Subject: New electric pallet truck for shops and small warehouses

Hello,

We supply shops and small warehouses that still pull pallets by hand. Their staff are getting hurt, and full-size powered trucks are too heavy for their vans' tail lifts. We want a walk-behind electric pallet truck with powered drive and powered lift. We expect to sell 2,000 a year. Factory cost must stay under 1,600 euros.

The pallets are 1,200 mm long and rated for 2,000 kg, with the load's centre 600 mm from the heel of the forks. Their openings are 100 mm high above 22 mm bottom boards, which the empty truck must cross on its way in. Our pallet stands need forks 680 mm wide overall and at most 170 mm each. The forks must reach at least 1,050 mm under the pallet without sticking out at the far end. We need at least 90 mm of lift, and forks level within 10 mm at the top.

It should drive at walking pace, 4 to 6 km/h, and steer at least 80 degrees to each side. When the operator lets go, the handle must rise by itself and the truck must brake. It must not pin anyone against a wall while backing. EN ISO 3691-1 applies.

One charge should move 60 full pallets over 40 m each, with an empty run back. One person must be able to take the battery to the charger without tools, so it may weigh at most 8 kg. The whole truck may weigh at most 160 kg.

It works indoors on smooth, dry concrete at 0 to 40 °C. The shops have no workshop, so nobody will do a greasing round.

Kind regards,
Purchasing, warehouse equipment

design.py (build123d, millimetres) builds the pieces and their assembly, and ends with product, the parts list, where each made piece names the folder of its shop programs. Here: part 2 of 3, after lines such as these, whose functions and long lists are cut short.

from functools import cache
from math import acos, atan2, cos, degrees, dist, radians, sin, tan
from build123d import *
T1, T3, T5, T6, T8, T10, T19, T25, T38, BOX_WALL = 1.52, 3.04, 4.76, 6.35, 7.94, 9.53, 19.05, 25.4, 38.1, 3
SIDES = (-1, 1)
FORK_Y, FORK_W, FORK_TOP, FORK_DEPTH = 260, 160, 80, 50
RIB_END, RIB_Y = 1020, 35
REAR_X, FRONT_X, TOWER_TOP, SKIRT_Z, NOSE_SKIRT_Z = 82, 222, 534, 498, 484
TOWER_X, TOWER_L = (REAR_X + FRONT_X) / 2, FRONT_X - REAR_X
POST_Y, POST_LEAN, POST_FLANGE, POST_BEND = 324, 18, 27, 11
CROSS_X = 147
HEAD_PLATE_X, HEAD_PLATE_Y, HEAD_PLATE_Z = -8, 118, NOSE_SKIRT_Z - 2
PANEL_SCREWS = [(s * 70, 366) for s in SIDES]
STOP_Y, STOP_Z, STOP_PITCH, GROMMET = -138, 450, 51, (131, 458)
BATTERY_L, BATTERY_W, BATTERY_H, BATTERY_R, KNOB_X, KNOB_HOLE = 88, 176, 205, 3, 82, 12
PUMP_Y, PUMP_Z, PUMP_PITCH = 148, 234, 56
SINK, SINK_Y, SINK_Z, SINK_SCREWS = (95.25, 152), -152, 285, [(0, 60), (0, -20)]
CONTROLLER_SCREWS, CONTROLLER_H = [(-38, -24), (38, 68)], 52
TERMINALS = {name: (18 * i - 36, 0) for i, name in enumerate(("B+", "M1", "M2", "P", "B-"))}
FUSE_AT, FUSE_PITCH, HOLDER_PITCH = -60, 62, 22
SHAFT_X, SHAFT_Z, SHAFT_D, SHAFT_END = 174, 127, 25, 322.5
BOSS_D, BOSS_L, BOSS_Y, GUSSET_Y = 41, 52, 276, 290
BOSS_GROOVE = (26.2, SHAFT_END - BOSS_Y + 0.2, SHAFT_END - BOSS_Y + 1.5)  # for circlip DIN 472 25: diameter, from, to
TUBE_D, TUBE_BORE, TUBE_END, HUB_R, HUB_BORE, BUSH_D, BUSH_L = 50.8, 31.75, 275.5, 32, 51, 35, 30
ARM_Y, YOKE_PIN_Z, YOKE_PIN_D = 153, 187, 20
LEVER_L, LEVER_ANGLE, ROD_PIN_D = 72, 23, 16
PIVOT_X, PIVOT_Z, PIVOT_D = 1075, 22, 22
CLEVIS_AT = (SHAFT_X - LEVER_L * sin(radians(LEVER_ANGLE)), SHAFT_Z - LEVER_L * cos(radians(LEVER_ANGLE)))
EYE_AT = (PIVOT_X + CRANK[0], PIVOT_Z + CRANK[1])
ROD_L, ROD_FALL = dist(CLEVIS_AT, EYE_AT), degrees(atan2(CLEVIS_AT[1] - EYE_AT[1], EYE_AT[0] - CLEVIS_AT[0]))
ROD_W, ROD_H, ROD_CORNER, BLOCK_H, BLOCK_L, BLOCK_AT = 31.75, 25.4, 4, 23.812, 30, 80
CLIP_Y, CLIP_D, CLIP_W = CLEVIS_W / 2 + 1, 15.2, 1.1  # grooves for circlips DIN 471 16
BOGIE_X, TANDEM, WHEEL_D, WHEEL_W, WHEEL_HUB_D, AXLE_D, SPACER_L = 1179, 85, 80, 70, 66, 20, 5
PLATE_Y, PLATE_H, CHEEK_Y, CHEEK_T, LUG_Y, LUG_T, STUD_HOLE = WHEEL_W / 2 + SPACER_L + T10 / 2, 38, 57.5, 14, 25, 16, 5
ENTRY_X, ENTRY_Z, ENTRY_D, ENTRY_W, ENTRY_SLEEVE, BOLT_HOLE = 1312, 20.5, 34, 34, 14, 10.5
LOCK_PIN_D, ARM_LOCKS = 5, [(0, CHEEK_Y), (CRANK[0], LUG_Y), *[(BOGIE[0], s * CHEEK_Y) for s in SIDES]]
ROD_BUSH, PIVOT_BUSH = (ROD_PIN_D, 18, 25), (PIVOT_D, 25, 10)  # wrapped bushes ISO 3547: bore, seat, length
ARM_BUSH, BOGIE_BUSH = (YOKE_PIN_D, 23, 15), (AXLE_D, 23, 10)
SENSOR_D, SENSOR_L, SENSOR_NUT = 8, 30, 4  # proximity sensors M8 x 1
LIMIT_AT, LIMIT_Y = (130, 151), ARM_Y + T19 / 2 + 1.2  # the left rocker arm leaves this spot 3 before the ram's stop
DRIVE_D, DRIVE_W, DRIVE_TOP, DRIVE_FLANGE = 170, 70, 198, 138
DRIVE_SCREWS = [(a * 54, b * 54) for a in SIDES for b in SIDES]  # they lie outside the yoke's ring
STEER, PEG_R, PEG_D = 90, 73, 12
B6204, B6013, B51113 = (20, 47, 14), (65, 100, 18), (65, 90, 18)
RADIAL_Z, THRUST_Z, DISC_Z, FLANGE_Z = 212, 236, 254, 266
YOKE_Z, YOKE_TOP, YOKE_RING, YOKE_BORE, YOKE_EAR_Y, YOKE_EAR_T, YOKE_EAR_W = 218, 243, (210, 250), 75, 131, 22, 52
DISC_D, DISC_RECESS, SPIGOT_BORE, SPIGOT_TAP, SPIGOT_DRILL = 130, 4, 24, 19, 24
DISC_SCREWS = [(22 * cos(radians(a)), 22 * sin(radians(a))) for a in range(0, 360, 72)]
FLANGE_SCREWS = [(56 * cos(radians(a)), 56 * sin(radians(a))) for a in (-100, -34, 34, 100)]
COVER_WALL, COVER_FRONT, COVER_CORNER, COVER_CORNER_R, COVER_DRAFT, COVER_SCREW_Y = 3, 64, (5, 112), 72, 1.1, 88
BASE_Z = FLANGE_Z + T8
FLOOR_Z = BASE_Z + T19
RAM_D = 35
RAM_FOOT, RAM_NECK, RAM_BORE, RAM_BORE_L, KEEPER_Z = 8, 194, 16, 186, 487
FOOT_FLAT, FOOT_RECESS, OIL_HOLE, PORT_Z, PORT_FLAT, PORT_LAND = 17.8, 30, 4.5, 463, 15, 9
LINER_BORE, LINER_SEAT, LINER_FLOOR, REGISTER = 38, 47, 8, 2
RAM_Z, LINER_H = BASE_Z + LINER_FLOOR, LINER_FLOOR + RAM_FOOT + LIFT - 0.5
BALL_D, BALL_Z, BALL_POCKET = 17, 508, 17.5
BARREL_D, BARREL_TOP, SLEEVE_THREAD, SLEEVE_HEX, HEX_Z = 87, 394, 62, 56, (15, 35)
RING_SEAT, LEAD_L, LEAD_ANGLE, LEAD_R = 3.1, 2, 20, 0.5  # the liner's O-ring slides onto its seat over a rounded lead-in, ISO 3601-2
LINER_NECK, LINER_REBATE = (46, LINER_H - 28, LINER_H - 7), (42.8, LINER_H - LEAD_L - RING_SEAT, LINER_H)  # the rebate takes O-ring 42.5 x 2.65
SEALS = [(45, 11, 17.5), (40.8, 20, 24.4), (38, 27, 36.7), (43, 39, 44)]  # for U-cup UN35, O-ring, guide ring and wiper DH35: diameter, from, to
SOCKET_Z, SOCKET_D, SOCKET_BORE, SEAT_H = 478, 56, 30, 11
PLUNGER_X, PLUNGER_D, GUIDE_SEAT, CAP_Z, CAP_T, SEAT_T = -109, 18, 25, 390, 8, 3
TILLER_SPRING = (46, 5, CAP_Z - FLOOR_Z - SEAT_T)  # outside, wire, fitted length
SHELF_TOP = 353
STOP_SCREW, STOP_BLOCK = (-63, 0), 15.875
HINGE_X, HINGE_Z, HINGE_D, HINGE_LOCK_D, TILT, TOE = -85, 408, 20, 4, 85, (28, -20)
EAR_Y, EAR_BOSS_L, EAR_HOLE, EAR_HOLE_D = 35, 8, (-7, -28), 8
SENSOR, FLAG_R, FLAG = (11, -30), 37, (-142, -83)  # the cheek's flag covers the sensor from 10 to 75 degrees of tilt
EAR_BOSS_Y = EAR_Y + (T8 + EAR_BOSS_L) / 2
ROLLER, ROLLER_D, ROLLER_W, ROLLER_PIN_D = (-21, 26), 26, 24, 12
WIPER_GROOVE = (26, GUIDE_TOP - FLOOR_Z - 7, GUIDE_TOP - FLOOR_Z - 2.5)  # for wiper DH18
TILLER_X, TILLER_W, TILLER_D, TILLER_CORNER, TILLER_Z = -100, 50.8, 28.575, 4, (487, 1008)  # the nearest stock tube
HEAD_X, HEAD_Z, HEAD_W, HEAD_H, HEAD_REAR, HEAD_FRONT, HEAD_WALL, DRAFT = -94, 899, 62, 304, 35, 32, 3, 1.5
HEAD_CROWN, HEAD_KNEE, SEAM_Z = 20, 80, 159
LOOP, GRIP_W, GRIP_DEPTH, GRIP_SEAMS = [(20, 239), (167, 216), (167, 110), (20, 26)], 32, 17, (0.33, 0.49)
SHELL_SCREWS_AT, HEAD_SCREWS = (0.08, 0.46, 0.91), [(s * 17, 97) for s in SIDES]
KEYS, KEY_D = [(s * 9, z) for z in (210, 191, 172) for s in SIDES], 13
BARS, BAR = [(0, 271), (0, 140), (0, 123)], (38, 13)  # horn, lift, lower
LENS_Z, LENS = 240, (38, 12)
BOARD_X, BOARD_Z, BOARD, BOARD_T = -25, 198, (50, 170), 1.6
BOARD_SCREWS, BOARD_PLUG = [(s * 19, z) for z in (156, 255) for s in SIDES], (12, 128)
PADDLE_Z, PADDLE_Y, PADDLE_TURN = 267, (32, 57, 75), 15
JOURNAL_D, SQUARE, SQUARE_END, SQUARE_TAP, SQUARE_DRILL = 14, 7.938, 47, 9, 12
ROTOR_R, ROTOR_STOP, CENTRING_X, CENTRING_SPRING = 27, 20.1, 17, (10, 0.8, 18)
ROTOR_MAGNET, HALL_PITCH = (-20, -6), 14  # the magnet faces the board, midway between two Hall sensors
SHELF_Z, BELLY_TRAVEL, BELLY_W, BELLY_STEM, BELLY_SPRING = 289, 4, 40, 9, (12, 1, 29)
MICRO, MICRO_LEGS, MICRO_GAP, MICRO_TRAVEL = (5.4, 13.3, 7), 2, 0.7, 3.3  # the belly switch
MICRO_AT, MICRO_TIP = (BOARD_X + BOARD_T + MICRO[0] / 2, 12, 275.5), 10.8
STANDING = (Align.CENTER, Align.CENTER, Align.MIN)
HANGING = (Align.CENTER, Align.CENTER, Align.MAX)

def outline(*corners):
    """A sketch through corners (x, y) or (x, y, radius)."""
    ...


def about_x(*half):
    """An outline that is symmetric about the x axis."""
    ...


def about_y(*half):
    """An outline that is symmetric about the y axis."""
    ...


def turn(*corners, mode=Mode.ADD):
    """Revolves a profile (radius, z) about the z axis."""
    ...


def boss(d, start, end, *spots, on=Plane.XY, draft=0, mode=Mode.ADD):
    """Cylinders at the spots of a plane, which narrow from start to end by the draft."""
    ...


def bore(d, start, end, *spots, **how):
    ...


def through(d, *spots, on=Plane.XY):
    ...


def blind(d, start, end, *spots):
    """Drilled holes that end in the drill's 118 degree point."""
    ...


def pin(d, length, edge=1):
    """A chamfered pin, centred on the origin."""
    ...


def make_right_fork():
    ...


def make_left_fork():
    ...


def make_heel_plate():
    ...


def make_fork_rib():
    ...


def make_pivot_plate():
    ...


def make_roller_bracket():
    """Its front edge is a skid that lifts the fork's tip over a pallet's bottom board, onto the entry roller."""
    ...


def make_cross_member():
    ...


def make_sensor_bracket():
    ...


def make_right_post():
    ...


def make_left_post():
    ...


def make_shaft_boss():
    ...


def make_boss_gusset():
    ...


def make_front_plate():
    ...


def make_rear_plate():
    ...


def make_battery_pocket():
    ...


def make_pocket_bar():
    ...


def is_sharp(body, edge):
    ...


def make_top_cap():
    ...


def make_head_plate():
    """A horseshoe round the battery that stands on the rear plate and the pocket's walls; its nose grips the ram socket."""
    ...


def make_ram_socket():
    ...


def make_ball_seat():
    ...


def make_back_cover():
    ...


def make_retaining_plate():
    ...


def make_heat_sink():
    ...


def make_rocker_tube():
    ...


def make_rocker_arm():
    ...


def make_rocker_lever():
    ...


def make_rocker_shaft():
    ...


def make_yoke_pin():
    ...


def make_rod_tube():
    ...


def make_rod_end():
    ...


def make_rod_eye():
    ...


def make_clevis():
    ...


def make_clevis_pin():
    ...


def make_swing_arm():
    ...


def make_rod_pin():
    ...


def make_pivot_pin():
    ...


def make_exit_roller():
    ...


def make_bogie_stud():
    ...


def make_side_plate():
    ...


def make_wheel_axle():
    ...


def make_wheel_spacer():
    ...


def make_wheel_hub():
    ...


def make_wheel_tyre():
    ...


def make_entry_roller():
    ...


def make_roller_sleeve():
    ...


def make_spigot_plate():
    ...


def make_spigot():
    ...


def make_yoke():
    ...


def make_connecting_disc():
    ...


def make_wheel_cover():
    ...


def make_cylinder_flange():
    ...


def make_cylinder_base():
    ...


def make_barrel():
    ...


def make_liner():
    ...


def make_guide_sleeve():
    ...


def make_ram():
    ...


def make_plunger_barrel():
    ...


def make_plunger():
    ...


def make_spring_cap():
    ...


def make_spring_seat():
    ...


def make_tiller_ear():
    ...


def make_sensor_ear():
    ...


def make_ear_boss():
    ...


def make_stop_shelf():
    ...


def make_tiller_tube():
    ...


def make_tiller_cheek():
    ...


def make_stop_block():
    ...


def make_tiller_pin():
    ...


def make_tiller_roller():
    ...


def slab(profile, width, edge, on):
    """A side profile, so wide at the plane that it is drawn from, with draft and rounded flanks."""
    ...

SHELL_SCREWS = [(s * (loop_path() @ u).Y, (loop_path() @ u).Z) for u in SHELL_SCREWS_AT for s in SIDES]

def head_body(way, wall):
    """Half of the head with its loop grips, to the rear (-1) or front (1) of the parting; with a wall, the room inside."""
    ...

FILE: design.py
def shell_openings(way):
    """Where the tube, the belly button and the paddles pass through a shell."""
    with BuildPart() as openings:
        tube = about_x((0, TILLER_W / 2 + 0.3), (TILLER_X - HEAD_X + way * TILLER_D / 2, TILLER_W / 2 + 0.1, TILLER_CORNER - 0.5))
        extrude(tube, TILLER_Z[1] - HEAD_Z + 1, dir=(0, 0, 1))
        extrude(Plane.XY.offset(SHELF_Z + 1) * about_x((0, BELLY_W / 2 + 0.6), (way * (27.4 - way), BELLY_W / 2 + 0.2, 2)), 30)
        boss(JOURNAL_D + 0.3, -50, 50, (0, PADDLE_Z), on=Plane.XZ)
        boss(BELLY_STEM, SHELF_Z - 3, SHELF_Z)  # guides the belly button's stem
    return openings.part


def shell_rib(way, z):
    with BuildPart() as rib:
        extrude(Plane.XZ * outline((0, z - 1.6), (way * 40, z - 2.4), (way * 40, z + 0.4), (0, z)), HEAD_W / 2 - 1.5, both=True)
        add(head_body(way, HEAD_WALL / 2), mode=Mode.INTERSECT)
    return rib.part


def rear_recesses():
    with BuildPart() as recesses:
        boss(12, -HEAD_REAR, TILLER_X - TILLER_D / 2 - HEAD_X - HEAD_WALL, *HEAD_SCREWS, on=Plane.YZ, draft=1)
        with BuildSketch(Plane.YZ.offset(-HEAD_REAR)):
            with Locations((0, BOARD_Z - 1)):
                RectangleRounded(45, 170, 2)
            with Locations((0, HEAD_KNEE)):  # a shallow seam under the key panel
                Rectangle(HEAD_W, 1.4)
        extrude(amount=0.5)
    return recesses.part


@cache
def make_rear_shell():
    inside = HEAD_WALL - HEAD_REAR
    with BuildPart() as shell:
        add(head_body(-1, 0))
        add(head_body(-1, HEAD_WALL), mode=Mode.SUBTRACT)
        add(shell_rib(-1, SHELF_Z - 0.1))
        notch = about_x((MICRO_AT[0] - 2.8, 2.6, 2.5), (0, 3))  # for the belly button's post
        extrude(Pos(0, MICRO_AT[1], SHELF_Z) * notch, 3, both=True, mode=Mode.SUBTRACT)
        boss(17, inside - 1, TILLER_X - TILLER_D / 2 - HEAD_X, *HEAD_SCREWS, on=Plane.YZ, draft=1)
        boss(9, 2 - GRIP_DEPTH, 0, *SHELL_SCREWS, on=Plane.YZ, draft=1)
        boss(6.5, inside - 1, BOARD_X, *BOARD_SCREWS, on=Plane.YZ, draft=1)
        add([shell_openings(-1), rear_recesses()], mode=Mode.SUBTRACT)
        through(6.6, *HEAD_SCREWS, on=Plane.YZ)
        bore(3.5, 0, -14, *SHELL_SCREWS, on=Plane.YZ, draft=0.5)
        bore(2.4, BOARD_X, BOARD_X - 8.5, *BOARD_SCREWS, on=Plane.YZ, draft=0.5)
        with BuildSketch(Plane.YZ.offset(inside)):
            with Locations(*KEYS):
                Circle(KEY_D / 2 + 0.3)
            with Locations(*BARS):
                RectangleRounded(BAR[0] + 0.6, BAR[1] + 0.6, 2.3)
            with Locations((0, LENS_Z)):
                RectangleRounded(LENS[0] + 0.2, LENS[1] + 0.2, 2.1)
        extrude(amount=-HEAD_WALL, mode=Mode.SUBTRACT)
    return shell.part


def front_recesses():
    with BuildPart() as recesses:
        boss(9.6, GRIP_DEPTH + 1, HEAD_WALL, *SHELL_SCREWS, on=Plane.YZ, draft=1)
    return recesses.part


@cache
def make_front_shell():
    outside, _, length = CENTRING_SPRING
    with BuildPart() as shell:
        add(head_body(1, 0))
        add(head_body(1, HEAD_WALL), mode=Mode.SUBTRACT)
        add([shell_rib(1, z) for z in (SHELF_Z - 0.1, PADDLE_Z - ROTOR_STOP, HEAD_SCREWS[0][1])])  # the upper two stop the throttle rotor
        boss(14, GRIP_DEPTH - 2, 0, *SHELL_SCREWS, on=Plane.YZ, draft=1)
        with BuildSketch(Plane.YZ.offset(HEAD_FRONT - HEAD_WALL)), Locations((0, PADDLE_Z)):  # seats for both ends of the centring spring
            Rectangle(outside + 5, length + 4.3)
            Rectangle(outside + 0.6, length - 0.1, mode=Mode.SUBTRACT)
            Rectangle(6.2, 2 * length, mode=Mode.SUBTRACT)
        extrude(amount=-18, taper=0.6)
        add([shell_openings(1), front_recesses()], mode=Mode.SUBTRACT)
        through(4.6, *SHELL_SCREWS, on=Plane.YZ)
    return shell.part


def belly_body(wall):
    profile = outline((wall - 28, 0), (wall - 27.6, 16 - wall / 2, 12 - wall), (2, 35 - wall * 1.1, 26 - wall),
                      (25.4 - wall, 22 - wall / 2, 12 - wall), (26 - wall, 0))
    return slab(profile, BELLY_W - 2 * wall, 4 - wall, Plane.YZ)


def make_belly_button():
    lip = HEAD_H - HEAD_WALL - 0.35 - SHELF_Z - BELLY_TRAVEL
    with BuildPart() as button:
        add(belly_body(0))
        with BuildSketch(), GridLocations(20, BELLY_W + 1, 2, 2):  # lugs keep it in the head
            Rectangle(2, 5)
        extrude(amount=lip, taper=1)
        add(belly_body(2.2), mode=Mode.SUBTRACT)
        with BuildPart():
            boss(17, 30, 14, draft=1)
            boss(4.6, 24, MICRO_AT[2] + MICRO_TIP + MICRO_GAP - SHELF_Z - BELLY_TRAVEL, MICRO_AT[:2], draft=0.6)  # presses the switch
            add(belly_body(1) + extrude(about_x((-25, 17), (25, 17)), 8, both=True, mode=Mode.PRIVATE), mode=Mode.INTERSECT)
        bore(13, 14, BELLY_SPRING[2] - BELLY_TRAVEL, draft=1)
        boss(BELLY_STEM + 0.2, BELLY_SPRING[2] - BELLY_TRAVEL, -BELLY_TRAVEL - 2, draft=0.6)  # the stem keeps it from rocking
        bore(5.6, -BELLY_TRAVEL - 2, 27.5, draft=0.6)
    return button.part


def paddle_body():
    """A saddle over the grip with two thumb wings, drawn along the shaft from the face next to the head."""
    saddle, wing = (y - PADDLE_Y[0] for y in PADDLE_Y[1:])
    with BuildPart() as body:  # the wings are straight along the mould's pull
        extrude(outline((-29, -8, 2), (-24.4, -8, 2), (-26.4, 13, 2), (-31, 13, 2)), wing - 3, taper=0.8)
        extrude(outline((-31, -43), (-27.5, -43), (-27.5, -10, 8), (16, -10, 4), (16, 6, 4), (0, 10.5, 14), (-30, 4, 3)), saddle, taper=0.8)
        thumb = outline((-42, 0), (16, 0), (12, wing - 4, 6), (0, wing - 4, 6), (-8, saddle + 1), (-14, saddle + 1), (-41, saddle - 2, 13))
        extrude(Plane.YZ * thumb, 40, both=True, mode=Mode.INTERSECT)
        extrude(outline((11, -9, 6), (30, -4, 7), (30, 13, 7), (11, 7, 6)), wing, taper=2)
        fillet(body.edges().group_by(Axis.Z)[-1], 4.2)
        bore(10, saddle, SQUARE_END + 3 - PADDLE_Y[0], draft=1)
    return body.part


@cache
def make_right_paddle():
    length, wing, end = (y - PADDLE_Y[0] for y in (*PADDLE_Y[1:], SQUARE_END))
    with BuildPart() as paddle:
        add(paddle_body())
        extrude(outline((13.5, -5.7, 3), (27.5, -2.1, 4.5), (27.5, 9.5, 4.5), (13.5, 5, 3)), wing - 3, taper=2, mode=Mode.SUBTRACT)
        extrude(outline((-26.5, -7.5, 2), (12, -7.5, 1.5), (18, -3, 1.5), (18, 3, 1.5), (0, 7.9, 11.5), (-26.5, 2.2, 1)),
                length - 2.5, taper=0.8, mode=Mode.SUBTRACT)
        boss(JOURNAL_D + 2.6, length - 1, 0, draft=0.8)
        boss(JOURNAL_D, 0, -8, draft=0.5)
        with BuildSketch(Plane.XY.offset(-8)):
            Rectangle(SQUARE + 0.5, SQUARE + 0.5)
        extrude(amount=end + 8, taper=0.5, mode=Mode.SUBTRACT)
        bore(10, length, end + 3, draft=1)
        through(4.5)
    return paddle.part


def make_left_paddle():
    return mirror(make_right_paddle(), Plane.XY)


def make_paddle_shaft():
    with BuildPart() as shaft:
        Box(SQUARE, SQUARE, 2 * SQUARE_END)
        for s in SIDES:
            bore(4, s * SQUARE_END, s * (SQUARE_END - SQUARE_TAP))
            blind(3.3, s * SQUARE_END, s * (SQUARE_END - SQUARE_DRILL))
    return shaft.part


def make_throttle_rotor():
    """The centring spring lies in a window ahead of the shaft, and the magnet in a pocket behind it."""
    x, y = ROTOR_MAGNET
    outside, _, length = CENTRING_SPRING
    with BuildPart() as rotor:
        with BuildSketch():
            add(about_x((x - 1.5, 4.8), (x + 6, 4.8), (10, 14.5, 6), (ROTOR_R, 14.5)))
            add(about_x((0, length / 2), (ROTOR_R, length / 2)) & Circle(ROTOR_R - 2.7, mode=Mode.PRIVATE), mode=Mode.SUBTRACT)
            Circle(CENTRING_X - outside / 2 - 0.5)
            Circle(ROTOR_R, mode=Mode.INTERSECT)
        extrude(amount=2)
        boss(15.5, 0, PADDLE_Y[0] - 8.2, draft=1)
        with BuildSketch(Plane.XY.offset(PADDLE_Y[0] - 8).reverse()):
            Rectangle(SQUARE + 0.5, SQUARE + 0.5)
        extrude(amount=PADDLE_Y[0] - 8, taper=0.5, mode=Mode.SUBTRACT)
        mirror(about=Plane.XY)
        with BuildSketch(Plane.XY.offset(2)), Locations((x + 1.5, 0)):
            Rectangle(6, 9.6)
        extrude(amount=1.5 - y, taper=0.6)
        with BuildSketch(Plane.XY.offset(3.5 - y)), Locations((x + 1.5, 0)):
            Rectangle(3.2, 6.2)
        extrude(amount=-6.5, taper=0.6, mode=Mode.SUBTRACT)
    return rotor.part


def make_keypad():
    gap = HEAD_REAR - HEAD_WALL + BOARD_X
    with BuildPart() as mat:
        with BuildSketch():
            RectangleRounded(*BOARD, 3)
        extrude(amount=gap, taper=1)
        with BuildSketch():
            RectangleRounded(BOARD[0] - 4, BOARD[1] - 4, 1.5)
        extrude(amount=gap - 1, taper=1, mode=Mode.SUBTRACT)
        with BuildSketch(Plane.XY.offset(gap)):
            with Locations(*on_board(KEYS)):
                Circle(KEY_D / 2)
            with Locations(*on_board(BARS)):
                RectangleRounded(*BAR, 2)
        extrude(amount=4.5, taper=2)
        fillet(mat.edges().group_by(Axis.Z)[-1], 1)
        boss(5, gap - 1, 2.7, *on_board(KEYS + BARS), draft=3)  # pips over the switches
        through(6.8, *on_board(BOARD_SCREWS))
        with Locations((0, LENS_Z - BOARD_Z)):
            Box(LENS[0] - 4, LENS[1] - 4, 30, mode=Mode.SUBTRACT)
    return mat.part


def on_board(spots):
    return [(y, z - BOARD_Z) for y, z in spots]


def make_lens():
    with BuildPart() as lens:
        with BuildSketch():
            RectangleRounded(*LENS, 2)
        extrude(amount=3)
    return lens.part


def make_board():
    with BuildPart() as board:
        with BuildSketch():
            RectangleRounded(*BOARD, 3)
        extrude(amount=BOARD_T)
        through(3.2, *on_board(BOARD_SCREWS))
    return board.part


def make_coil(outside, wire, length):
    with BuildPart() as spring:
        boss(outside, 0, length)
        through(outside - 2 * wire)
    return spring.part


# Standard parts and bought units


@cache
def make_ring(inside, outside, height):
    """A washer, bush, seal, bearing ring, magnet or dowel."""
    with BuildPart() as ring:
        boss(outside, 0, height)
        if inside:
            through(inside)
    return ring.part


def make_steering_bearing():
    """The inner ring with its balls, and the outer ring."""
    inside, outside, height = B6013
    pitch = (inside + outside) / 2
    balls, track = (Pos(Z=height / 2) * make_o_ring(pitch - d, d) for d in (10, 10.1))
    return make_ring(inside, pitch, height) + balls, make_ring(pitch + 0.1, outside, height) - track


def make_bush(inside, seat, length):
    return Pos(Z=-length / 2) * make_ring(inside, seat + 0.06, length)


@cache
def make_o_ring(inside, cord):
    with BuildPart() as ring:
        Torus((inside + cord) / 2, cord / 2)
    return ring.part

@cache
def make_circlip(inside, outside, height):
    with BuildPart() as clip:
        add(make_ring(inside, outside, height))
        with Locations((0, outside / 2)):
            Box(3, outside, 2 * height, mode=Mode.SUBTRACT)
    return clip.part


@cache
def make_spring_pin(d, length):
    with BuildPart() as part:
        pin(d, length, 0.4)
        through(0.6 * d)
    return part.part

def hexagon(flats, start, end, mode=Mode.ADD):
    with BuildSketch(Plane.XY.offset(start)) as sketch:
        RegularPolygon(flats / 2, 6, major_radius=False)
    extrude(sketch.sketch, end - start, mode=mode)


@cache
def make_screw(head, d, length):
    """A screw whose head bears on z = 0; a countersunk head is flush there."""
    with BuildPart() as screw:
        boss(d, -length, 0)
        chamfer(screw.edges().sort_by(Axis.Z)[0], 0.5)
        if head == "cap":
            wide, key = {4: (7, 3), 6: (10, 5), 8: (13, 6), 10: (16, 8), 12: (18, 10)}[d]
            turn((0, 0), (wide / 2, 0), (wide / 2, d, d / 10), (0, d))
            hexagon(key, d / 2, d, Mode.SUBTRACT)
        elif head == "countersunk":
            boss(2.24 * d, 0, -0.62 * d, draft=45)
            hexagon(0.6 * d, -0.44 * d, 0, Mode.SUBTRACT)
        elif head == "button":
            turn((0, 0), (0.875 * d, 0), (0.875 * d, 0.55 * d, 0.45 * d), (0, 0.55 * d))
            hexagon(round(0.63 * d), 0.15 * d, d, Mode.SUBTRACT)
        elif head == "pan":
            turn((0, 0), (0.95 * d, 0), (0.95 * d, 0.75 * d, 0.4 * d), (0, 0.75 * d))
            with Locations((0, 0, 0.75 * d)), PolarLocations(0, 2, angular_range=180):
                Box(d, 0.2 * d, d, mode=Mode.SUBTRACT)
        else:
            hexagon(round(1.6 * d), 0, 0.55 * d + 0.9)
    return screw.part


@cache
def make_nut(d, flats, height, collar=0):
    with BuildPart() as nut:
        hexagon(flats, 0, height)
        boss(flats - 1, 0, height + collar)
        through(d)
    return nut.part


def make_u_cup():
    with BuildPart() as seal:
        turn((17.1, 0), (18.6, 0), (20, 4, 0.6), (21.4, 0), (22.9, 0), (22.3, 6), (17.7, 6))
    return seal.part


def make_wiper(rod, height):
    r = rod / 2
    with BuildPart() as wiper:
        turn((r - 0.4, 0), (r + 0.8, 0), (r + 2, 3.5, 0.5), (r + 3.2, 0), (r + 4.3, 0), (r + 3.9, height), (r + 1.7, height),
             (r + 0.4, height + 1.5), (r - 0.2, height + 1.5), (r + 0.3, height - 1))
    return wiper.part


def make_ball():
    with BuildPart() as ball:
        Sphere(BALL_D / 2)
    return ball.part


DRIVE_TERMINALS = [(x, 70, 63) for x in (-14, 14)]


def make_drive_unit():
    top = DRIVE_TOP - DRIVE_D / 2
    with BuildPart() as unit:
        with BuildSketch(Plane.XY.offset(top)):
            RectangleRounded(DRIVE_FLANGE, DRIVE_FLANGE, 15)
        extrude(amount=-20)
        extrude(Plane.XZ.offset(DRIVE_W / 2 + 0.3) * about_y((58, -58, 57), (58, 40), (43, top - 10)), 18)
        boss(108, -100, DRIVE_W / 2 + 1, on=Plane.XZ)  # motor and gears
        boss(118, -46, -DRIVE_W / 2 - 0.3, on=Plane.XZ)
        boss(84, DRIVE_W / 2, 98, on=Plane.XZ)  # brake
        boss(8, 40, DRIVE_TERMINALS[0][2], *[spot[:2] for spot in DRIVE_TERMINALS])
        bore(10, top, top - 20, *DRIVE_SCREWS)
    return unit.part


def make_drive_wheel():
    with BuildPart() as wheel:
        pin(DRIVE_D, DRIVE_W, 6)
        through(108.2)
    return wheel.part


PUMP_PORT, PUMP_TERMINALS, VALVE_SOCKET = (-68, -42, 0), [(-99, s * 12, 108) for s in SIDES], (-25, -88, 0)


def make_power_unit():
    with BuildPart() as unit:
        Box(90, 84, 50, align=(Align.MAX, Align.CENTER, Align.CENTER))  # pump and valves
        boss(88, 25, 127, (-45, 0))  # motor
        with Locations((-45, -78, -25)):
            Box(80, 140, 44, align=HANGING)  # tank
        boss(32, 0, -VALVE_SOCKET[1], (VALVE_SOCKET[0], 0), on=Plane.XZ)  # lowering solenoid
        boss(6, -60, PUMP_TERMINALS[0][0], *[spot[1:] for spot in PUMP_TERMINALS], on=Plane.YZ)
        bore(10, -PUMP_PORT[1], 28, (PUMP_PORT[0], 0), on=Plane.XZ)
        bore(8, 0, -20, *[(s * PUMP_PITCH / 2, 0) for s in SIDES], on=Plane.YZ)
    return unit.part


@cache
def make_hose_adaptor():
    with BuildPart() as adaptor:
        boss(10, -8, 0)
        hexagon(14, 0, 6)
        boss(12, 6, 16)
        through(4)
    return adaptor.part


@cache
def make_hose_nut():
    with BuildPart() as nut:
        hexagon(14, 8, 22)
        bore(12, 8, 19)
        through(6.2)
    return nut.part


@cache
def fitting_path():
    with BuildLine(Plane.YZ) as path:
        FilletPolyline((0, 16), (0, 31), (-20, 51), radius=12)
    return path.wire()


@cache
def make_hose_fitting():
    path = fitting_path()
    with BuildPart() as fitting:
        boss(10, 16, 19)
        boss(12, -20, 0, on=Plane(path @ 1, z_dir=path % 1))
        for d, mode in ((6, Mode.ADD), (4, Mode.SUBTRACT)):
            with BuildSketch(Plane(path @ 0)):
                Circle(d / 2)
            sweep(path=path, mode=mode)
    return fitting.part


def make_belly_switch():
    with BuildPart() as switch:
        Box(*MICRO, align=STANDING)
        with Locations((-MICRO[0] / 4, 0)), GridLocations(0, 5.08, 1, 3):
            Box(MICRO[0] / 2, 0.9, MICRO_LEGS + 0.5, align=HANGING)
        bore(2.6, 2, MICRO[2])
    return switch.part


PLUG_AT, PLUG = (TOWER_X - BATTERY_L / 2, -52, 437), (16, 37)


def make_battery():
    with BuildPart() as battery:
        with BuildSketch():
            RectangleRounded(BATTERY_L, BATTERY_W, BATTERY_R)
        extrude(amount=-BATTERY_H)
        chamfer(battery.edges().group_by(Axis.Z)[0], 2)
        with BuildSketch(*[Plane.XZ.offset(s * 58) for s in SIDES]):  # a saddle holds each end of the strap
            add(about_y((16, 0), (16, 4, 1.5), (12, 4), (11, 11, 2)))
        extrude(amount=13, both=True)
        strap = about_y((60, 1), (0, 42, 90)) - about_y((53, 1), (0, 37.2, 86))
        extrude(Plane.YZ * strap, 10, both=True)
        with Locations(Vector(PLUG_AT) - (TOWER_X, 0, TOWER_TOP)):
            Box(30, *PLUG, mode=Mode.SUBTRACT)
    return battery.part


def make_battery_plug():
    with BuildPart() as plug:
        with Locations((-7.5, 0)):
            Box(45, *PLUG)
        extrude(Plane.XZ * about_x((-56, 22, 3), (-49, 22, 3), (-47, 7, 4), (-30, 12)), 5, both=True)
    return plug.part


STOP_TERMINALS = [(40, s * 12, -30) for s in SIDES]


def make_stop_switch():
    with BuildPart() as switch:
        Box(8, 64, 30, align=(Align.MIN, Align.CENTER, Align.CENTER))
        Box(60, 40, 44, align=(Align.MIN, Align.CENTER, Align.CENTER))
        boss(23.6, 0, -22, on=Plane.YZ)
        boss(6, 0, STOP_TERMINALS[0][2], *[spot[:2] for spot in STOP_TERMINALS])
        through(5, *[(s * STOP_PITCH / 2, 0) for s in SIDES], on=Plane.YZ)
    return switch.part


def make_stop_button():
    with BuildPart() as button:
        turn((0, 5), (17, 5), (17, 11), (15, 12), (15, 36), (22, 38, 1), (22, 45, 3), (0, 47))
        bore(23.8, 5, 27 - T8)
    return button.part


def make_star_knob():
    with BuildPart() as knob:
        boss(46, 12, 26)
        with PolarLocations(26, 7):
            Cylinder(7, 60, mode=Mode.SUBTRACT)
        fillet(knob.edges().filter_by(Axis.Z).filter_by(lambda edge: is_sharp(knob, edge)), 2)
        boss(24, 0, 12)
        boss(15, 26, 28)
        boss(10, -40, 0)
    return knob.part


SIGNAL_SOCKET = (0, 50)


def make_controller():
    with BuildPart() as controller:
        with BuildSketch(), Locations((0, 22)):
            RectangleRounded(92, 108, 8)
        extrude(amount=-CONTROLLER_H)
        boss(6, 0, -CONTROLLER_H - 8, *TERMINALS.values())
        with Locations(SIGNAL_SOCKET):
            Box(48, 12, CONTROLLER_H + 8, align=HANGING)
        through(4.5, *CONTROLLER_SCREWS)
    return controller.part


FUSE_STUDS = [(s * FUSE_PITCH / 2, 0) for s in SIDES]


def make_fuse_holder():
    with BuildPart() as holder:
        Box(84, 24, 12, align=STANDING)
        boss(20, 0, 22, *FUSE_STUDS)
        boss(8, 0, 36, *FUSE_STUDS)
        through(8.5, *[(s * HOLDER_PITCH / 2, 0) for s in SIDES])
    return holder.part


def make_fuse():
    with BuildPart() as fuse:
        Box(81, 19, 1, align=STANDING)
        Box(36, 22, 9, align=STANDING)
        through(8.5, *FUSE_STUDS)
    return fuse.part


def make_grommet():
    with BuildPart() as grommet:
        turn((3, -2), (7.5, -2, 1), (7.5, 0), (5, 0), (5, T8), (6, T8), (4.8, T8 + 3), (3, T8 + 3))
    return grommet.part


def across(x, y, z, way=-1):
    """A place whose z axis lies across the truck, toward the right (-1) or the left (1)."""
    return Location((x, y, z), (-90 * way, 0, 0))


def along(x, y, z, way=1):
    """A place whose z axis points to the fork tips (1) or the operator (-1), and whose y axis points up."""
    return Plane((x, y, z), x_dir=(0, way, 0), z_dir=(way, 0, 0)).location


if __name__ == "__main__":
    forks = [s * FORK_Y for s in SIDES]
    flanks = [(y, s) for y in forks for s in SIDES]
    wheels = [(BOGIE_X + s * TANDEM / 2, y) for y, s in flanks]
    wheel_ends = [(x, y, s) for x, y in wheels for s in SIDES]
    rods = [Location((CLEVIS_AT[0], y, CLEVIS_AT[1]), (0, ROD_FALL, 0)) for y in forks]
    axle_z, bracket, wall = WHEEL_D / 2, ENTRY_W / 2 + 1 + T5, FRONT_X - T5
    roller_at = (HINGE_X + ROLLER[0], 0, HINGE_Z + ROLLER[1])
    head = Pos(HEAD_X, 0, HEAD_Z)
    sink = along(wall - T10, SINK_Y, SINK_Z)
    holder = along(wall - T10, SINK_Y, SINK_Z + FUSE_AT, -1)
    pump = Pos(wall, PUMP_Y, PUMP_Z)
    switch = Pos(REAR_X + T8, STOP_Y, STOP_Z)
    ports = [along(PORT_FLAT, 0, PORT_Z), pump * across(*PUMP_PORT) * Rot(Z=180)]
    limit = across(LIMIT_AT[0], LIMIT_Y, LIMIT_AT[1], 1)
    tilt = across(HINGE_X + SENSOR[0], EAR_Y - T8 / 2 + 0.1, HINGE_Z + SENSOR[1], 1)

    assembly = Compound(children=[
        Pos(0, -FORK_Y, 0) * make_right_fork(),  # Right fork-1
        Pos(0, FORK_Y, 0) * make_left_fork(),  # Left fork-1
        *[Location((0, y, FORK_TOP - FORK_DEPTH / 2), (180 * (y > 0), 0, 0)) * make_heel_plate() for y in forks],  # Heel plate
        *[across(0, y + s * RIB_Y, 0) * make_fork_rib() for y, s in flanks],  # Fork rib
        *[across(PIVOT_X, y + s * (FORK_W / 2 - T5 - T10 / 2), PIVOT_Z) * make_pivot_plate() for y, s in flanks],  # Pivot plate
        *[across(ENTRY_X, y + s * (bracket - T5 / 2), ENTRY_Z) * make_roller_bracket() for y, s in flanks],  # Roller bracket
        across((CROSS_X + FRONT_X) / 2 + T5, 0, FORK_TOP, 1) * make_cross_member(),  # Cross member-1
        across(0, LIMIT_Y + 1 + SENSOR_NUT + T5, 0) * make_sensor_bracket(),  # Sensor bracket-1
        Location((TOWER_X, -POST_Y, FORK_TOP), (-POST_LEAN, 0, 0)) * make_right_post(),  # Right post-1
        Location((TOWER_X, POST_Y, FORK_TOP), (POST_LEAN, 0, 0)) * make_left_post(),  # Left post-1
        *[across(SHAFT_X, s * BOSS_Y, SHAFT_Z, s) * make_shaft_boss() for s in SIDES],  # Shaft boss
        *[across(SHAFT_X, s * GUSSET_Y, SHAFT_Z) * make_boss_gusset() for s in SIDES],  # Boss gusset
        along(wall, 0, 0) * make_front_plate(),  # Front plate-1
        along(REAR_X, 0, 0) * make_rear_plate(),  # Rear plate-1
        along(REAR_X + T8, 0, TOWER_TOP - BATTERY_H - T5) * make_battery_pocket(),  # Battery pocket-1
        *[along(TOWER_X + s * (BATTERY_L + 1 + T5) / 2, 0, TOWER_TOP - BATTERY_H, way) * make_pocket_bar() for s in SIDES for way in SIDES],  # Pocket bar
        Pos(0, 0, HEAD_PLATE_Z) * make_head_plate(),  # Head plate-1
        Pos(0, 0, SOCKET_Z) * make_ram_socket(),  # Ram socket-1
        Pos(0, 0, 0) * make_top_cap(),  # Top cap-1
        Pos(0, 0, BALL_Z + 2) * make_ball_seat(),  # Ball seat-1
        along(-SOCKET_D / 2, 0, KEEPER_Z, -1) * make_screw("hexagon", 8, 50),  # Keeper screw-1
        along(REAR_X - T1, 0, 0) * make_back_cover(),  # Back cover-1
        *[along(REAR_X - T1, y, z, -1) * make_screw("pan", 5, 12) for y, z in PANEL_SCREWS],  # Back cover screw

        across(SHAFT_X, 0, SHAFT_Z) * make_rocker_shaft(),  # Rocker shaft-1
        *[across(SHAFT_X, s * (SHAFT_END + 0.25), SHAFT_Z, s) * make_circlip(21, BOSS_GROOVE[0], 1.2) for s in SIDES],  # Shaft circlip
        across(SHAFT_X, 0, SHAFT_Z) * make_rocker_tube(),  # Rocker tube-1
        *[across(SHAFT_X, s * ARM_Y, SHAFT_Z) * make_rocker_arm() for s in SIDES],  # Rocker arm
        *[across(SHAFT_X, y, SHAFT_Z) * Rot(Z=-LEVER_ANGLE) * make_rocker_lever() for y in forks],  # Rocker lever
        *[across(SHAFT_X, s * TUBE_END, SHAFT_Z, -s) * make_ring(SHAFT_D, BUSH_D + 0.05, BUSH_L) for s in SIDES],  # Rocker bush
        *[across(0, s * ARM_Y, YOKE_PIN_Z) * make_bush(*ARM_BUSH) for s in SIDES],  # Arm bush
        *[rod * across(0, 0, 0) * make_bush(*ROD_BUSH) for rod in rods],  # Lever bush
        *[across(0, s * (ARM_Y + YOKE_EAR_Y) / 2, YOKE_PIN_Z, s) * make_yoke_pin() for s in SIDES],  # Yoke pin
        *[along(0, s * YOKE_EAR_Y, YOKE_PIN_Z) * make_spring_pin(LOCK_PIN_D, 50) for s in SIDES],  # Yoke spring pin
        limit * make_ring(0, SENSOR_D, SENSOR_L),  # Lift sensor-1

        *[rod * make_clevis() for rod in rods],  # Clevis
        *[rod * across(0, 0, 0) * make_clevis_pin() for rod in rods],  # Clevis pin
        *[rod * across(0, s * (CLIP_Y + 0.05), 0, s) * make_circlip(CLIP_D, 20, 1) for rod in rods for s in SIDES],  # Clevis circlip
        *[rod * along(BLOCK_AT, 0, 0, -1) * make_nut(16, 24, 8) for rod in rods],  # Jam nut
        *[rod * Pos(BLOCK_AT + BLOCK_L / 2, 0, 0) * make_rod_end() for rod in rods],  # Rod end
        *[rod * Pos(BLOCK_AT + BLOCK_L, 0, 0) * make_rod_tube() for rod in rods],  # Rod tube
        *[rod * Pos(ROD_L, 0, 0) * make_rod_eye() for rod in rods],  # Rod eye
        *[rod * across(ROD_L, 0, 0) * make_bush(*ROD_BUSH) for rod in rods],  # Rod bush
        *[Pos(PIVOT_X, y, PIVOT_Z) * make_swing_arm() for y in forks],  # Swing arm
        *[across(EYE_AT[0], y, EYE_AT[1]) * make_rod_pin() for y in forks],  # Rod pin
        *[Pos(EYE_AT[0], y + LUG_Y, EYE_AT[1]) * make_spring_pin(LOCK_PIN_D, 22) for y in forks],  # Rod spring pin
        *[across(PIVOT_X, y + s * (FORK_W / 2 - T5 - PIVOT_BUSH[2] / 2), PIVOT_Z) * make_bush(*PIVOT_BUSH) for y, s in flanks],  # Pivot bush
        *[across(PIVOT_X, y, PIVOT_Z) * make_pivot_pin() for y in forks],  # Pivot pin
        *[Pos(PIVOT_X, y + CHEEK_Y, PIVOT_Z) * make_spring_pin(LOCK_PIN_D, 30) for y in forks],  # Pivot spring pin
        *[across(PIVOT_X, y, PIVOT_Z) * make_exit_roller() for y in forks],  # Exit roller
        *[across(BOGIE_X, y + s * (CHEEK_Y - STUD_HOLE), axle_z, s) * make_bogie_stud() for y, s in flanks],  # Bogie stud
        *[Pos(BOGIE_X, y + s * CHEEK_Y, axle_z) * make_spring_pin(LOCK_PIN_D, 36) for y, s in flanks],  # Stud spring pin
        *[across(BOGIE_X, y + s * PLATE_Y, axle_z) * make_side_plate() for y, s in flanks],  # Side plate
        *[across(BOGIE_X, y + s * PLATE_Y, axle_z) * make_bush(*BOGIE_BUSH) for y, s in flanks],  # Bogie bush
        *[across(x, y, axle_z) * make_wheel_axle() for x, y in wheels],  # Wheel axle
        *[Pos(x, y + s * PLATE_Y, axle_z) * make_spring_pin(LOCK_PIN_D, 36) for x, y, s in wheel_ends],  # Axle spring pin
        *[across(x, y + s * (WHEEL_W + SPACER_L) / 2, axle_z) * make_wheel_spacer() for x, y, s in wheel_ends],  # Wheel spacer
        *[across(x, y + s * WHEEL_W / 2, axle_z, -s) * make_ring(B6204[0], 28.6, B6204[2]) for x, y, s in wheel_ends],  # Wheel bearing inner
        *[across(x, y + s * WHEEL_W / 2, axle_z, -s) * make_ring(28.7, *B6204[1:]) for x, y, s in wheel_ends],  # Wheel bearing outer
        *[across(x, y, axle_z) * make_wheel_hub() for x, y in wheels],  # Wheel hub
        *[across(x, y, axle_z) * make_wheel_tyre() for x, y in wheels],  # Wheel tyre
        *[across(ENTRY_X, y, ENTRY_Z) * make_entry_roller() for y in forks],  # Entry roller
        *[across(ENTRY_X, y, ENTRY_Z) * make_roller_sleeve() for y in forks],  # Roller sleeve
        *[across(ENTRY_X, y - bracket, ENTRY_Z) * make_screw("hexagon", 10, 60) for y in forks],  # Roller bolt
        *[across(ENTRY_X, y + bracket, ENTRY_Z, 1) * make_nut(10, 16, 8.4, 3) for y in forks],  # Roller nut

        Pos(0, 0, DRIVE_D / 2) * make_drive_unit(),  # Drive motor-1
        across(0, 0, DRIVE_D / 2) * make_drive_wheel(),  # Drive wheel-1
        Pos(0, 0, DRIVE_TOP) * make_spigot_plate(),  # Spigot plate-1
        Pos(0, 0, DRIVE_TOP) * make_spigot(),  # Spigot-1
        Pos(-PEG_R, 0, DRIVE_TOP) * make_ring(0, PEG_D, 18),  # Steering peg-1
        *[Pos(x, y, DRIVE_TOP + T10) * make_screw("countersunk", 10, 25) for x, y in DRIVE_SCREWS],  # Drive screw
        Pos(0, 0, RADIAL_Z) * make_steering_bearing()[0],  # Steering bearing inner-1
        Pos(0, 0, RADIAL_Z) * make_steering_bearing()[1],  # Steering bearing outer-1
        Pos(0, 0, 0) * make_yoke(),  # Yoke-1
        Pos(0, 0, THRUST_Z) * make_ring(67, B51113[1], 12.5),  # Thrust bearing lower-1
        Pos(0, 0, THRUST_Z + 12.5) * make_ring(B51113[0], B51113[1] - 0.4, 5.5),  # Thrust bearing upper-1
        Pos(0, 0, DISC_Z) * make_connecting_disc(),  # Connecting disc-1

        *[Pos(x, y, FLANGE_Z - DISC_RECESS) * make_ring(8.2, 12.7, 2) for x, y in DISC_SCREWS],  # Disc washer

        *[Pos(x, y, FLANGE_Z - DISC_RECESS + 2) * make_screw("cap", 8, 25) for x, y in DISC_SCREWS],  # Disc screw
        Pos(0, 0, 0) * make_wheel_cover(),  # Wheel cover-1
        *[Pos(0, s * COVER_SCREW_Y, YOKE_TOP + COVER_WALL) * make_ring(13, 37, 3) for s in SIDES],  # Cover washer
        *[Pos(0, s * COVER_SCREW_Y, YOKE_TOP + COVER_WALL + 3) * make_screw("cap", 12, 20) for s in SIDES],  # Cover screw

        Pos(0, 0, FLANGE_Z) * make_cylinder_flange(),  # Cylinder flange-1
        *[Pos(x, y, BASE_Z) * make_ring(8.2, 12.7, 2) for x, y in FLANGE_SCREWS],  # Flange washer
        *[Pos(x, y, BASE_Z + 2) * make_screw("cap", 8, 20) for x, y in FLANGE_SCREWS],  # Flange screw
        Pos(0, 0, BASE_Z) * make_cylinder_base(),  # Cylinder base-1
        Pos(0, 0, BASE_Z) * make_liner(),  # Liner-1
        Pos(0, 0, FLOOR_Z - REGISTER) * make_barrel(),  # Barrel-1
        Pos(0, 0, BARREL_TOP) * Rot(Z=-8) * make_guide_sleeve(),  # Guide sleeve-1
        Pos(0, 0, BASE_Z + LINER_REBATE[1] + RING_SEAT / 2) * make_o_ring(42.5, 2.65),  # Liner O-ring-1
        Pos(0, 0, BARREL_TOP - 1.3) * make_o_ring(63.22, 1.78),  # Barrel O-ring-1
        Pos(0, 0, BARREL_TOP + SEALS[0][1]) * make_u_cup(),  # U-cup-1
        Pos(0, 0, BARREL_TOP + sum(SEALS[1][1:]) / 2) * make_o_ring(34.5, 3.55),  # Ram O-ring-1
        Pos(0, 0, BARREL_TOP + SEALS[2][1]) * make_circlip(RAM_D, SEALS[2][0], 9.5),  # Guide ring-1
        Pos(0, 0, BARREL_TOP + SEALS[3][1]) * make_wiper(RAM_D, 5),  # Ram wiper-1
        Pos(0, 0, RAM_Z) * make_ram(),  # Ram-1
        Pos(0, 0, BALL_Z) * make_ball(),  # Ram ball-1
        Pos(PLUNGER_X, 0, FLOOR_Z) * make_plunger_barrel(),  # Plunger barrel-1
        Pos(PLUNGER_X, 0, FLOOR_Z + WIPER_GROOVE[1]) * make_wiper(PLUNGER_D, 4.5),  # Plunger wiper-1
        Pos(PLUNGER_X, 0, FLOOR_Z) * make_spring_seat(),  # Spring seat-1
        Pos(PLUNGER_X, 0, FLOOR_Z + SEAT_T) * make_coil(*TILLER_SPRING),  # Tiller spring-1
        Pos(PLUNGER_X, 0, CAP_Z) * make_spring_cap(),  # Spring cap-1
        Pos(PLUNGER_X, 0, CAP_Z) * make_plunger(),  # Plunger-1
        across(HINGE_X, -EAR_Y, HINGE_Z) * make_tiller_ear(),  # Tiller ear-1
        across(HINGE_X, EAR_Y, HINGE_Z) * make_sensor_ear(),  # Sensor ear-1
        *[across(HINGE_X, s * EAR_BOSS_Y, HINGE_Z) * make_ear_boss() for s in SIDES],  # Ear boss
        Pos(0, 0, SHELF_TOP - T10) * make_stop_shelf(),  # Stop shelf-1
        Pos(*STOP_SCREW, HINGE_Z + TOE[1] - 12) * make_screw("cap", 12, 45),  # Stop screw-1
        Pos(*STOP_SCREW, SHELF_TOP - T10 - 6) * make_nut(12, 18, 6),  # Stop nut-1
        tilt * make_ring(0, SENSOR_D, SENSOR_L),  # Tiller sensor-1
        *[sensor * Pos(Z=z) * make_nut(SENSOR_D, 13, SENSOR_NUT) for sensor, z in ((limit, 1 + SENSOR_NUT + T5), (limit, 1), (tilt, T8 - 0.1))],  # Sensor nut
        across(HINGE_X, 0, HINGE_Z) * make_tiller_pin(),  # Tiller pin-1
        *[Pos(HINGE_X, s * EAR_BOSS_Y, HINGE_Z) * make_spring_pin(HINGE_LOCK_D, 36) for s in SIDES],  # Tiller spring pin

        Pos(TILLER_X, 0, TILLER_Z[0]) * make_tiller_tube(),  # Tiller tube-1
        *[across(HINGE_X, s * (TILLER_W + T5) / 2, HINGE_Z) * make_tiller_cheek() for s in SIDES],  # Tiller cheek
        across(HINGE_X + TOE[0] - STOP_BLOCK / 2, 0, HINGE_Z + TOE[1] + STOP_BLOCK / 2) * make_stop_block(),  # Stop block-1
        across(*roller_at) * Pos(Z=-30) * make_ring(0, ROLLER_PIN_D, 60),  # Roller shaft-1
        across(*roller_at) * make_tiller_roller(),  # Tiller roller-1
        head * make_rear_shell(),  # Rear shell-1
        head * make_front_shell(),  # Front shell-1
        *[head * along(HEAD_WALL, y, z) * make_screw("pan", 4.2, 16) for y, z in SHELL_SCREWS],  # Shell screw
        *[along(TILLER_X - TILLER_D / 2 - HEAD_WALL, y, HEAD_Z + z, -1) * make_screw("cap", 6, 25) for y, z in HEAD_SCREWS],  # Head screw
        head * along(HEAD_WALL - HEAD_REAR, 0, LENS_Z, -1) * make_lens(),  # Lens-1
        head * along(BOARD_X, 0, BOARD_Z, -1) * make_keypad(),  # Keypad-1
        head * along(BOARD_X + BOARD_T, 0, BOARD_Z, -1) * make_board(),  # Board-1
        *[head * along(BOARD_X + BOARD_T, y, z) * make_screw("pan", 2.9, 9.5) for y, z in BOARD_SCREWS],  # Board screw
        head * across(0, 0, PADDLE_Z) * make_paddle_shaft(),  # Paddle shaft-1
        head * across(0, 0, PADDLE_Z) * make_throttle_rotor(),  # Throttle rotor-1
        head * across(0, -PADDLE_Y[0], PADDLE_Z) * make_right_paddle(),  # Right paddle-1
        head * across(0, PADDLE_Y[0], PADDLE_Z) * make_left_paddle(),  # Left paddle-1
        *[head * across(0, s * (SQUARE_END + 3), PADDLE_Z, s) * make_screw("cap", 4, 10) for s in SIDES],  # Paddle screw
        head * Pos(CENTRING_X, 0, PADDLE_Z - CENTRING_SPRING[2] / 2) * make_coil(*CENTRING_SPRING),  # Centring spring-1
        head * along(*ROTOR_MAGNET, PADDLE_Z) * make_ring(0, 6, 3),  # Magnet-1
        head * Pos(*MICRO_AT) * make_belly_switch(),  # Belly switch-1
        head * Pos(*MICRO_AT) * Pos(Z=MICRO_TIP - 5) * make_ring(0, 2.4, 5),  # Switch plunger-1
        head * Pos(0, 0, SHELF_Z + BELLY_TRAVEL) * make_belly_button(),  # Belly button-1
        head * Pos(0, 0, SHELF_Z) * make_coil(*BELLY_SPRING),  # Belly spring-1

        pump * make_power_unit(),  # Power unit-1
        *[port * make_hose_adaptor() for port in ports],  # Hose adaptor
        *[port * make_hose_fitting() for port in ports],  # Hose fitting
        *[port * make_hose_nut() for port in ports],  # Hose nut
        *[pump * along(T5, s * PUMP_PITCH / 2, 0) * make_screw("button", 8, 20) for s in SIDES],  # Power unit screw
        sink * make_heat_sink(),  # Heat sink-1
        *[sink * Pos(*spot, T10 + T5) * make_screw("button", 6, 12) for spot in SINK_SCREWS],  # Heat sink screw
        sink * make_controller(),  # Controller-1
        *[sink * Location((*spot, -CONTROLLER_H), (180, 0, 0)) * make_screw("pan", 4, 60) for spot in CONTROLLER_SCREWS],  # Controller screw
        holder * make_fuse_holder(),  # Fuse holder-1
        *[holder * Pos(s * HOLDER_PITCH / 2, 0, 12) * make_screw("button", 8, 20) for s in SIDES],  # Holder screw
        holder * Pos(Z=22) * make_fuse(),  # Fuse-1
        *[holder * Pos(*spot, 23) * make_ring(8.4, 16, 1.6) for spot in FUSE_STUDS],  # Stud washer
        *[holder * Pos(*spot, 24.6) * make_nut(8, 13, 6.8) for spot in FUSE_STUDS],  # Stud nut
        switch * make_stop_switch(),  # Emergency switch-1
        along(REAR_X, STOP_Y, STOP_Z, -1) * make_stop_button(),  # Emergency button-1
        *[along(REAR_X, STOP_Y + s * STOP_PITCH / 2, STOP_Z, -1) * make_screw("countersunk", 5, 16) for s in SIDES],  # Switch screw
        along(REAR_X, *GROMMET) * make_grommet(),  # Grommet-1
        Pos(TOWER_X, 0, TOWER_TOP) * make_battery(),  # Battery-1
        Pos(*PLUG_AT) * make_battery_plug(),  # Battery plug-1
        Pos(KNOB_X, 0, TOWER_TOP) * make_retaining_plate(),  # Retaining plate-1
        Pos(KNOB_X, 0, TOWER_TOP + T5) * make_star_knob(),  # Star knob-1
    ])

    def made(material, finish, *names):
        return {name: {"folder": name.lower().replace(" ", "_"), "material": material, "finish": finish} for name in names}

    def bought(what, material, finish, **more):
        return {"bought": what, "material": material, "finish": finish, **more}

    def thread(male, d, pitch, start, end):
        return {"male": male, "d": d, "pitch": pitch, "from": start, "to": end}

    S235, S355, RED, BLACK, ZINC = "mild steel S235", "structural steel S355", "#c0281e paint", "dark grey paint", "zinc steel"
    DRIVE = "drive unit 48 V 750 W with 20:1 gears, spring-applied brake and wheel 170 x 70, 145 rpm"
    SWITCH = "emergency stop switch 48 V 125 A, push-pull"
    MICROSWITCH = "sealed long-stroke microswitch 30 V 0.1 A with right-angle pins; its closed contact opens after 0.5 of 3.3 travel"
    HOSE_END = "crimped 45 degree hose fitting DKOL DN4 with swivel nut M12x1.5, 400 bar"

    pieces = {
        **made(S355, RED, "Right fork", "Left fork", "Heel plate", "Fork rib", "Pivot plate", "Roller bracket", "Cross member", "Right post",
               "Left post", "Shaft boss", "Boss gusset", "Front plate", "Rear plate", "Battery pocket", "Pocket bar", "Head plate", "Ram socket",
               "Sensor bracket"),
        **made("steel DC01", RED, "Top cap"),
        **made("steel DC01", BLACK, "Back cover"),
        **made(S355, BLACK, "Rocker tube", "Rocker arm", "Rocker lever", "Rod end", "Rod tube", "Rod eye", "Spigot plate", "Spigot", "Tiller tube",
               "Tiller cheek", "Cylinder flange", "Cylinder base", "Liner", "Barrel", "Plunger barrel", "Tiller ear", "Ear boss", "Stop shelf",
               "Sensor ear", "Stop block"),
        **made(S355, ZINC, "Side plate", "Retaining plate", "Connecting disc"),
        **made(S235, "steel", "Wheel hub"),
        **made("free-cutting steel 11SMnPb30", ZINC, "Wheel spacer", "Spring seat", "Spring cap", "Paddle shaft", "Exit roller", "Roller sleeve"),
        **made("steel C45", ZINC, "Clevis", "Guide sleeve"),
        **made("alloy steel 42CrMo4", ZINC, "Rocker shaft", "Yoke pin", "Clevis pin", "Rod pin", "Pivot pin", "Tiller pin", "Wheel axle", "Bogie stud"),
        **made("alloy steel 42CrMo4", "blackened steel", "Ball seat", "Tiller roller"),
        **made("steel C45", "chrome", "Ram", "Plunger"),
        **made("ductile iron", BLACK, "Yoke", "Swing arm"),  # the swing arms in EN-GJS-500-7
        **made("spring steel", "blackened steel", "Tiller spring", "Centring spring", "Belly spring"),
        **made("aluminium 6061-T6", "aluminium", "Heat sink"),
        **made("TPU", "#e08a1e plastic", "Wheel tyre"),
        **made("PA6", "white plastic", "Entry roller"),
        **made("ABS", "dark grey plastic", "Wheel cover"),
        **made("PA6-GF30", "dark grey plastic", "Rear shell", "Front shell"),
        **made("PA6-GF30", "grey plastic", "Right paddle", "Left paddle", "Throttle rotor"),
        **made("ABS", "#c0281e plastic", "Belly button"),
        **made("silicone", "light grey rubber", "Keypad"),
        **made("acrylic", "clear", "Lens"),
        **made("FR4", "green plastic", "Board"),
        **{name: {"bought": size} for name, size in {
            "Keeper screw": "ISO4017 M8x50", "Back cover screw": "ISO7045 M5x12", "Jam nut": "ISO4035 M16", "Roller bolt": "ISO4017 M10x60",
            "Roller nut": "ISO7040 M10", "Steering peg": "ISO2338 12x18", "Drive screw": "ISO10642 M10x25", "Disc screw": "ISO4762 M8x25",
            "Cover screw": "ISO4762 M12x20", "Flange screw": "ISO4762 M8x20", "Stop screw": "ISO4762 M12x45", "Stop nut": "ISO4035 M12",
            "Roller shaft": "ISO2338 12x60", "Shell screw": "TAPPING 4.2x16", "Head screw": "ISO4762 M6x25", "Board screw": "TAPPING 2.9x9.5",
            "Paddle screw": "ISO4762 M4x10", "Power unit screw": "ISO7380 M8x20", "Heat sink screw": "ISO7380 M6x12",
            "Holder screw": "ISO7380 M8x20", "Stud washer": "ISO7089 M8", "Stud nut": "ISO4032 M8", "Sensor nut": "ISO4035 M8x1",
            "Switch screw": "ISO10642 M5x16", "Wheel bearing inner": "BEARING 6204", "Wheel bearing outer": "BEARING 6204",
            "Liner O-ring": "ORING 42.5x2.65", "Barrel O-ring": "ORING 63.22x1.78", "Ram O-ring": "ORING 34.5x3.55",
            "Ram ball": "BALL 17", "Magnet": "MAGNET 6x3"}.items()},
        **{f"{name} spring pin": bought(f"slotted spring pin ISO 8752 {size}", "spring steel", "blackened steel") for name, size in {
            "Yoke": "5x50", "Rod": "5x22", "Pivot": "5x30", "Stud": "5x36", "Axle": "5x36", "Tiller": "4x36"}.items()},
        **{name: bought("lock washer DIN 7980 8", "spring steel", ZINC) for name in ("Disc washer", "Flange washer")},
        **{f"Steering bearing {ring}": bought("ball bearing 6013-2Z", "bearing steel 100Cr6", "steel") for ring in ("inner", "outer")},
        **{f"Thrust bearing {ring}": bought("thrust ball bearing 51113", "bearing steel 100Cr6", "steel") for ring in ("lower", "upper")},
        **{f"{name} bush": bought("wrapped PTFE-lined bush {} x {} x {}".format(*size), "phosphor bronze", "bronze") for name, size in {
            "Rod": ROD_BUSH, "Lever": ROD_BUSH, "Pivot": PIVOT_BUSH, "Arm": ARM_BUSH, "Bogie": BOGIE_BUSH}.items()},
        **{name: bought("inductive proximity sensor M8x1 48 V, flush, range 2.5, normally open", "stainless steel 303", "steel", grams=15, threads=[
            thread(True, SENSOR_D, 1, (0, 0, 0), (0, 0, SENSOR_L))]) for name in ("Tiller sensor", "Lift sensor")},
        "Controller screw": bought("pan head screw GB/T 818 M4x60", S235, ZINC, threads=[thread(True, 4, 0.7, (0, 0, 0), (0, 0, -60))]),
        "Cover washer": bought("large washer ISO 7093 12", S235, ZINC),
        "Shaft circlip": bought("internal circlip DIN 472 25", "spring steel", "blackened steel", flexible=True),
        "Clevis circlip": bought("external circlip DIN 471 16", "spring steel", "blackened steel", flexible=True),
        "Rocker bush": bought("self-lubricating bronze bush with graphite plugs 25 x 35 x 30", "phosphor bronze", "bronze"),
        "Guide ring": bought("split rod guide ring 35 x 38 x 9.7", "phenolic laminate", "brown plastic", flexible=True),
        "U-cup": bought("U-cup rod seal UN 35 x 45 x 6", "TPU", "blue rubber"),
        "Ram wiper": bought("wiper DH 35 x 43 x 5", "TPU", "blue rubber"),
        "Plunger wiper": bought("wiper DH 18 x 26 x 4.5", "TPU", "blue rubber"),
        "Grommet": bought("grommet 6 x 10", "rubber", "black rubber"),
        "Hose adaptor": bought("stud adaptor ISO 8434-1 6L, M10x1 with captive seal, 400 bar", S235, ZINC, threads=[
            thread(True, 10, 1, (0, 0, 0), (0, 0, -8)), thread(True, 12, 1.5, (0, 0, 6), (0, 0, 16))]),
        "Hose fitting": bought(HOSE_END, S235, ZINC),
        "Hose nut": bought(HOSE_END, S235, ZINC, threads=[thread(False, 12, 1.5, (0, 0, 8), (0, 0, 19))]),
        "Belly switch": bought(MICROSWITCH, "PBT-GF30", "black plastic", grams=1),
        "Switch plunger": bought(MICROSWITCH, "acetal (POM)", "white plastic"),

        "Drive motor": bought(DRIVE, "cast iron", BLACK, grams=10000, threads=[
            thread(False, 10, 1.5, (*spot, DRIVE_TOP - DRIVE_D / 2), (*spot, DRIVE_TOP - DRIVE_D / 2 - 20)) for spot in DRIVE_SCREWS]),
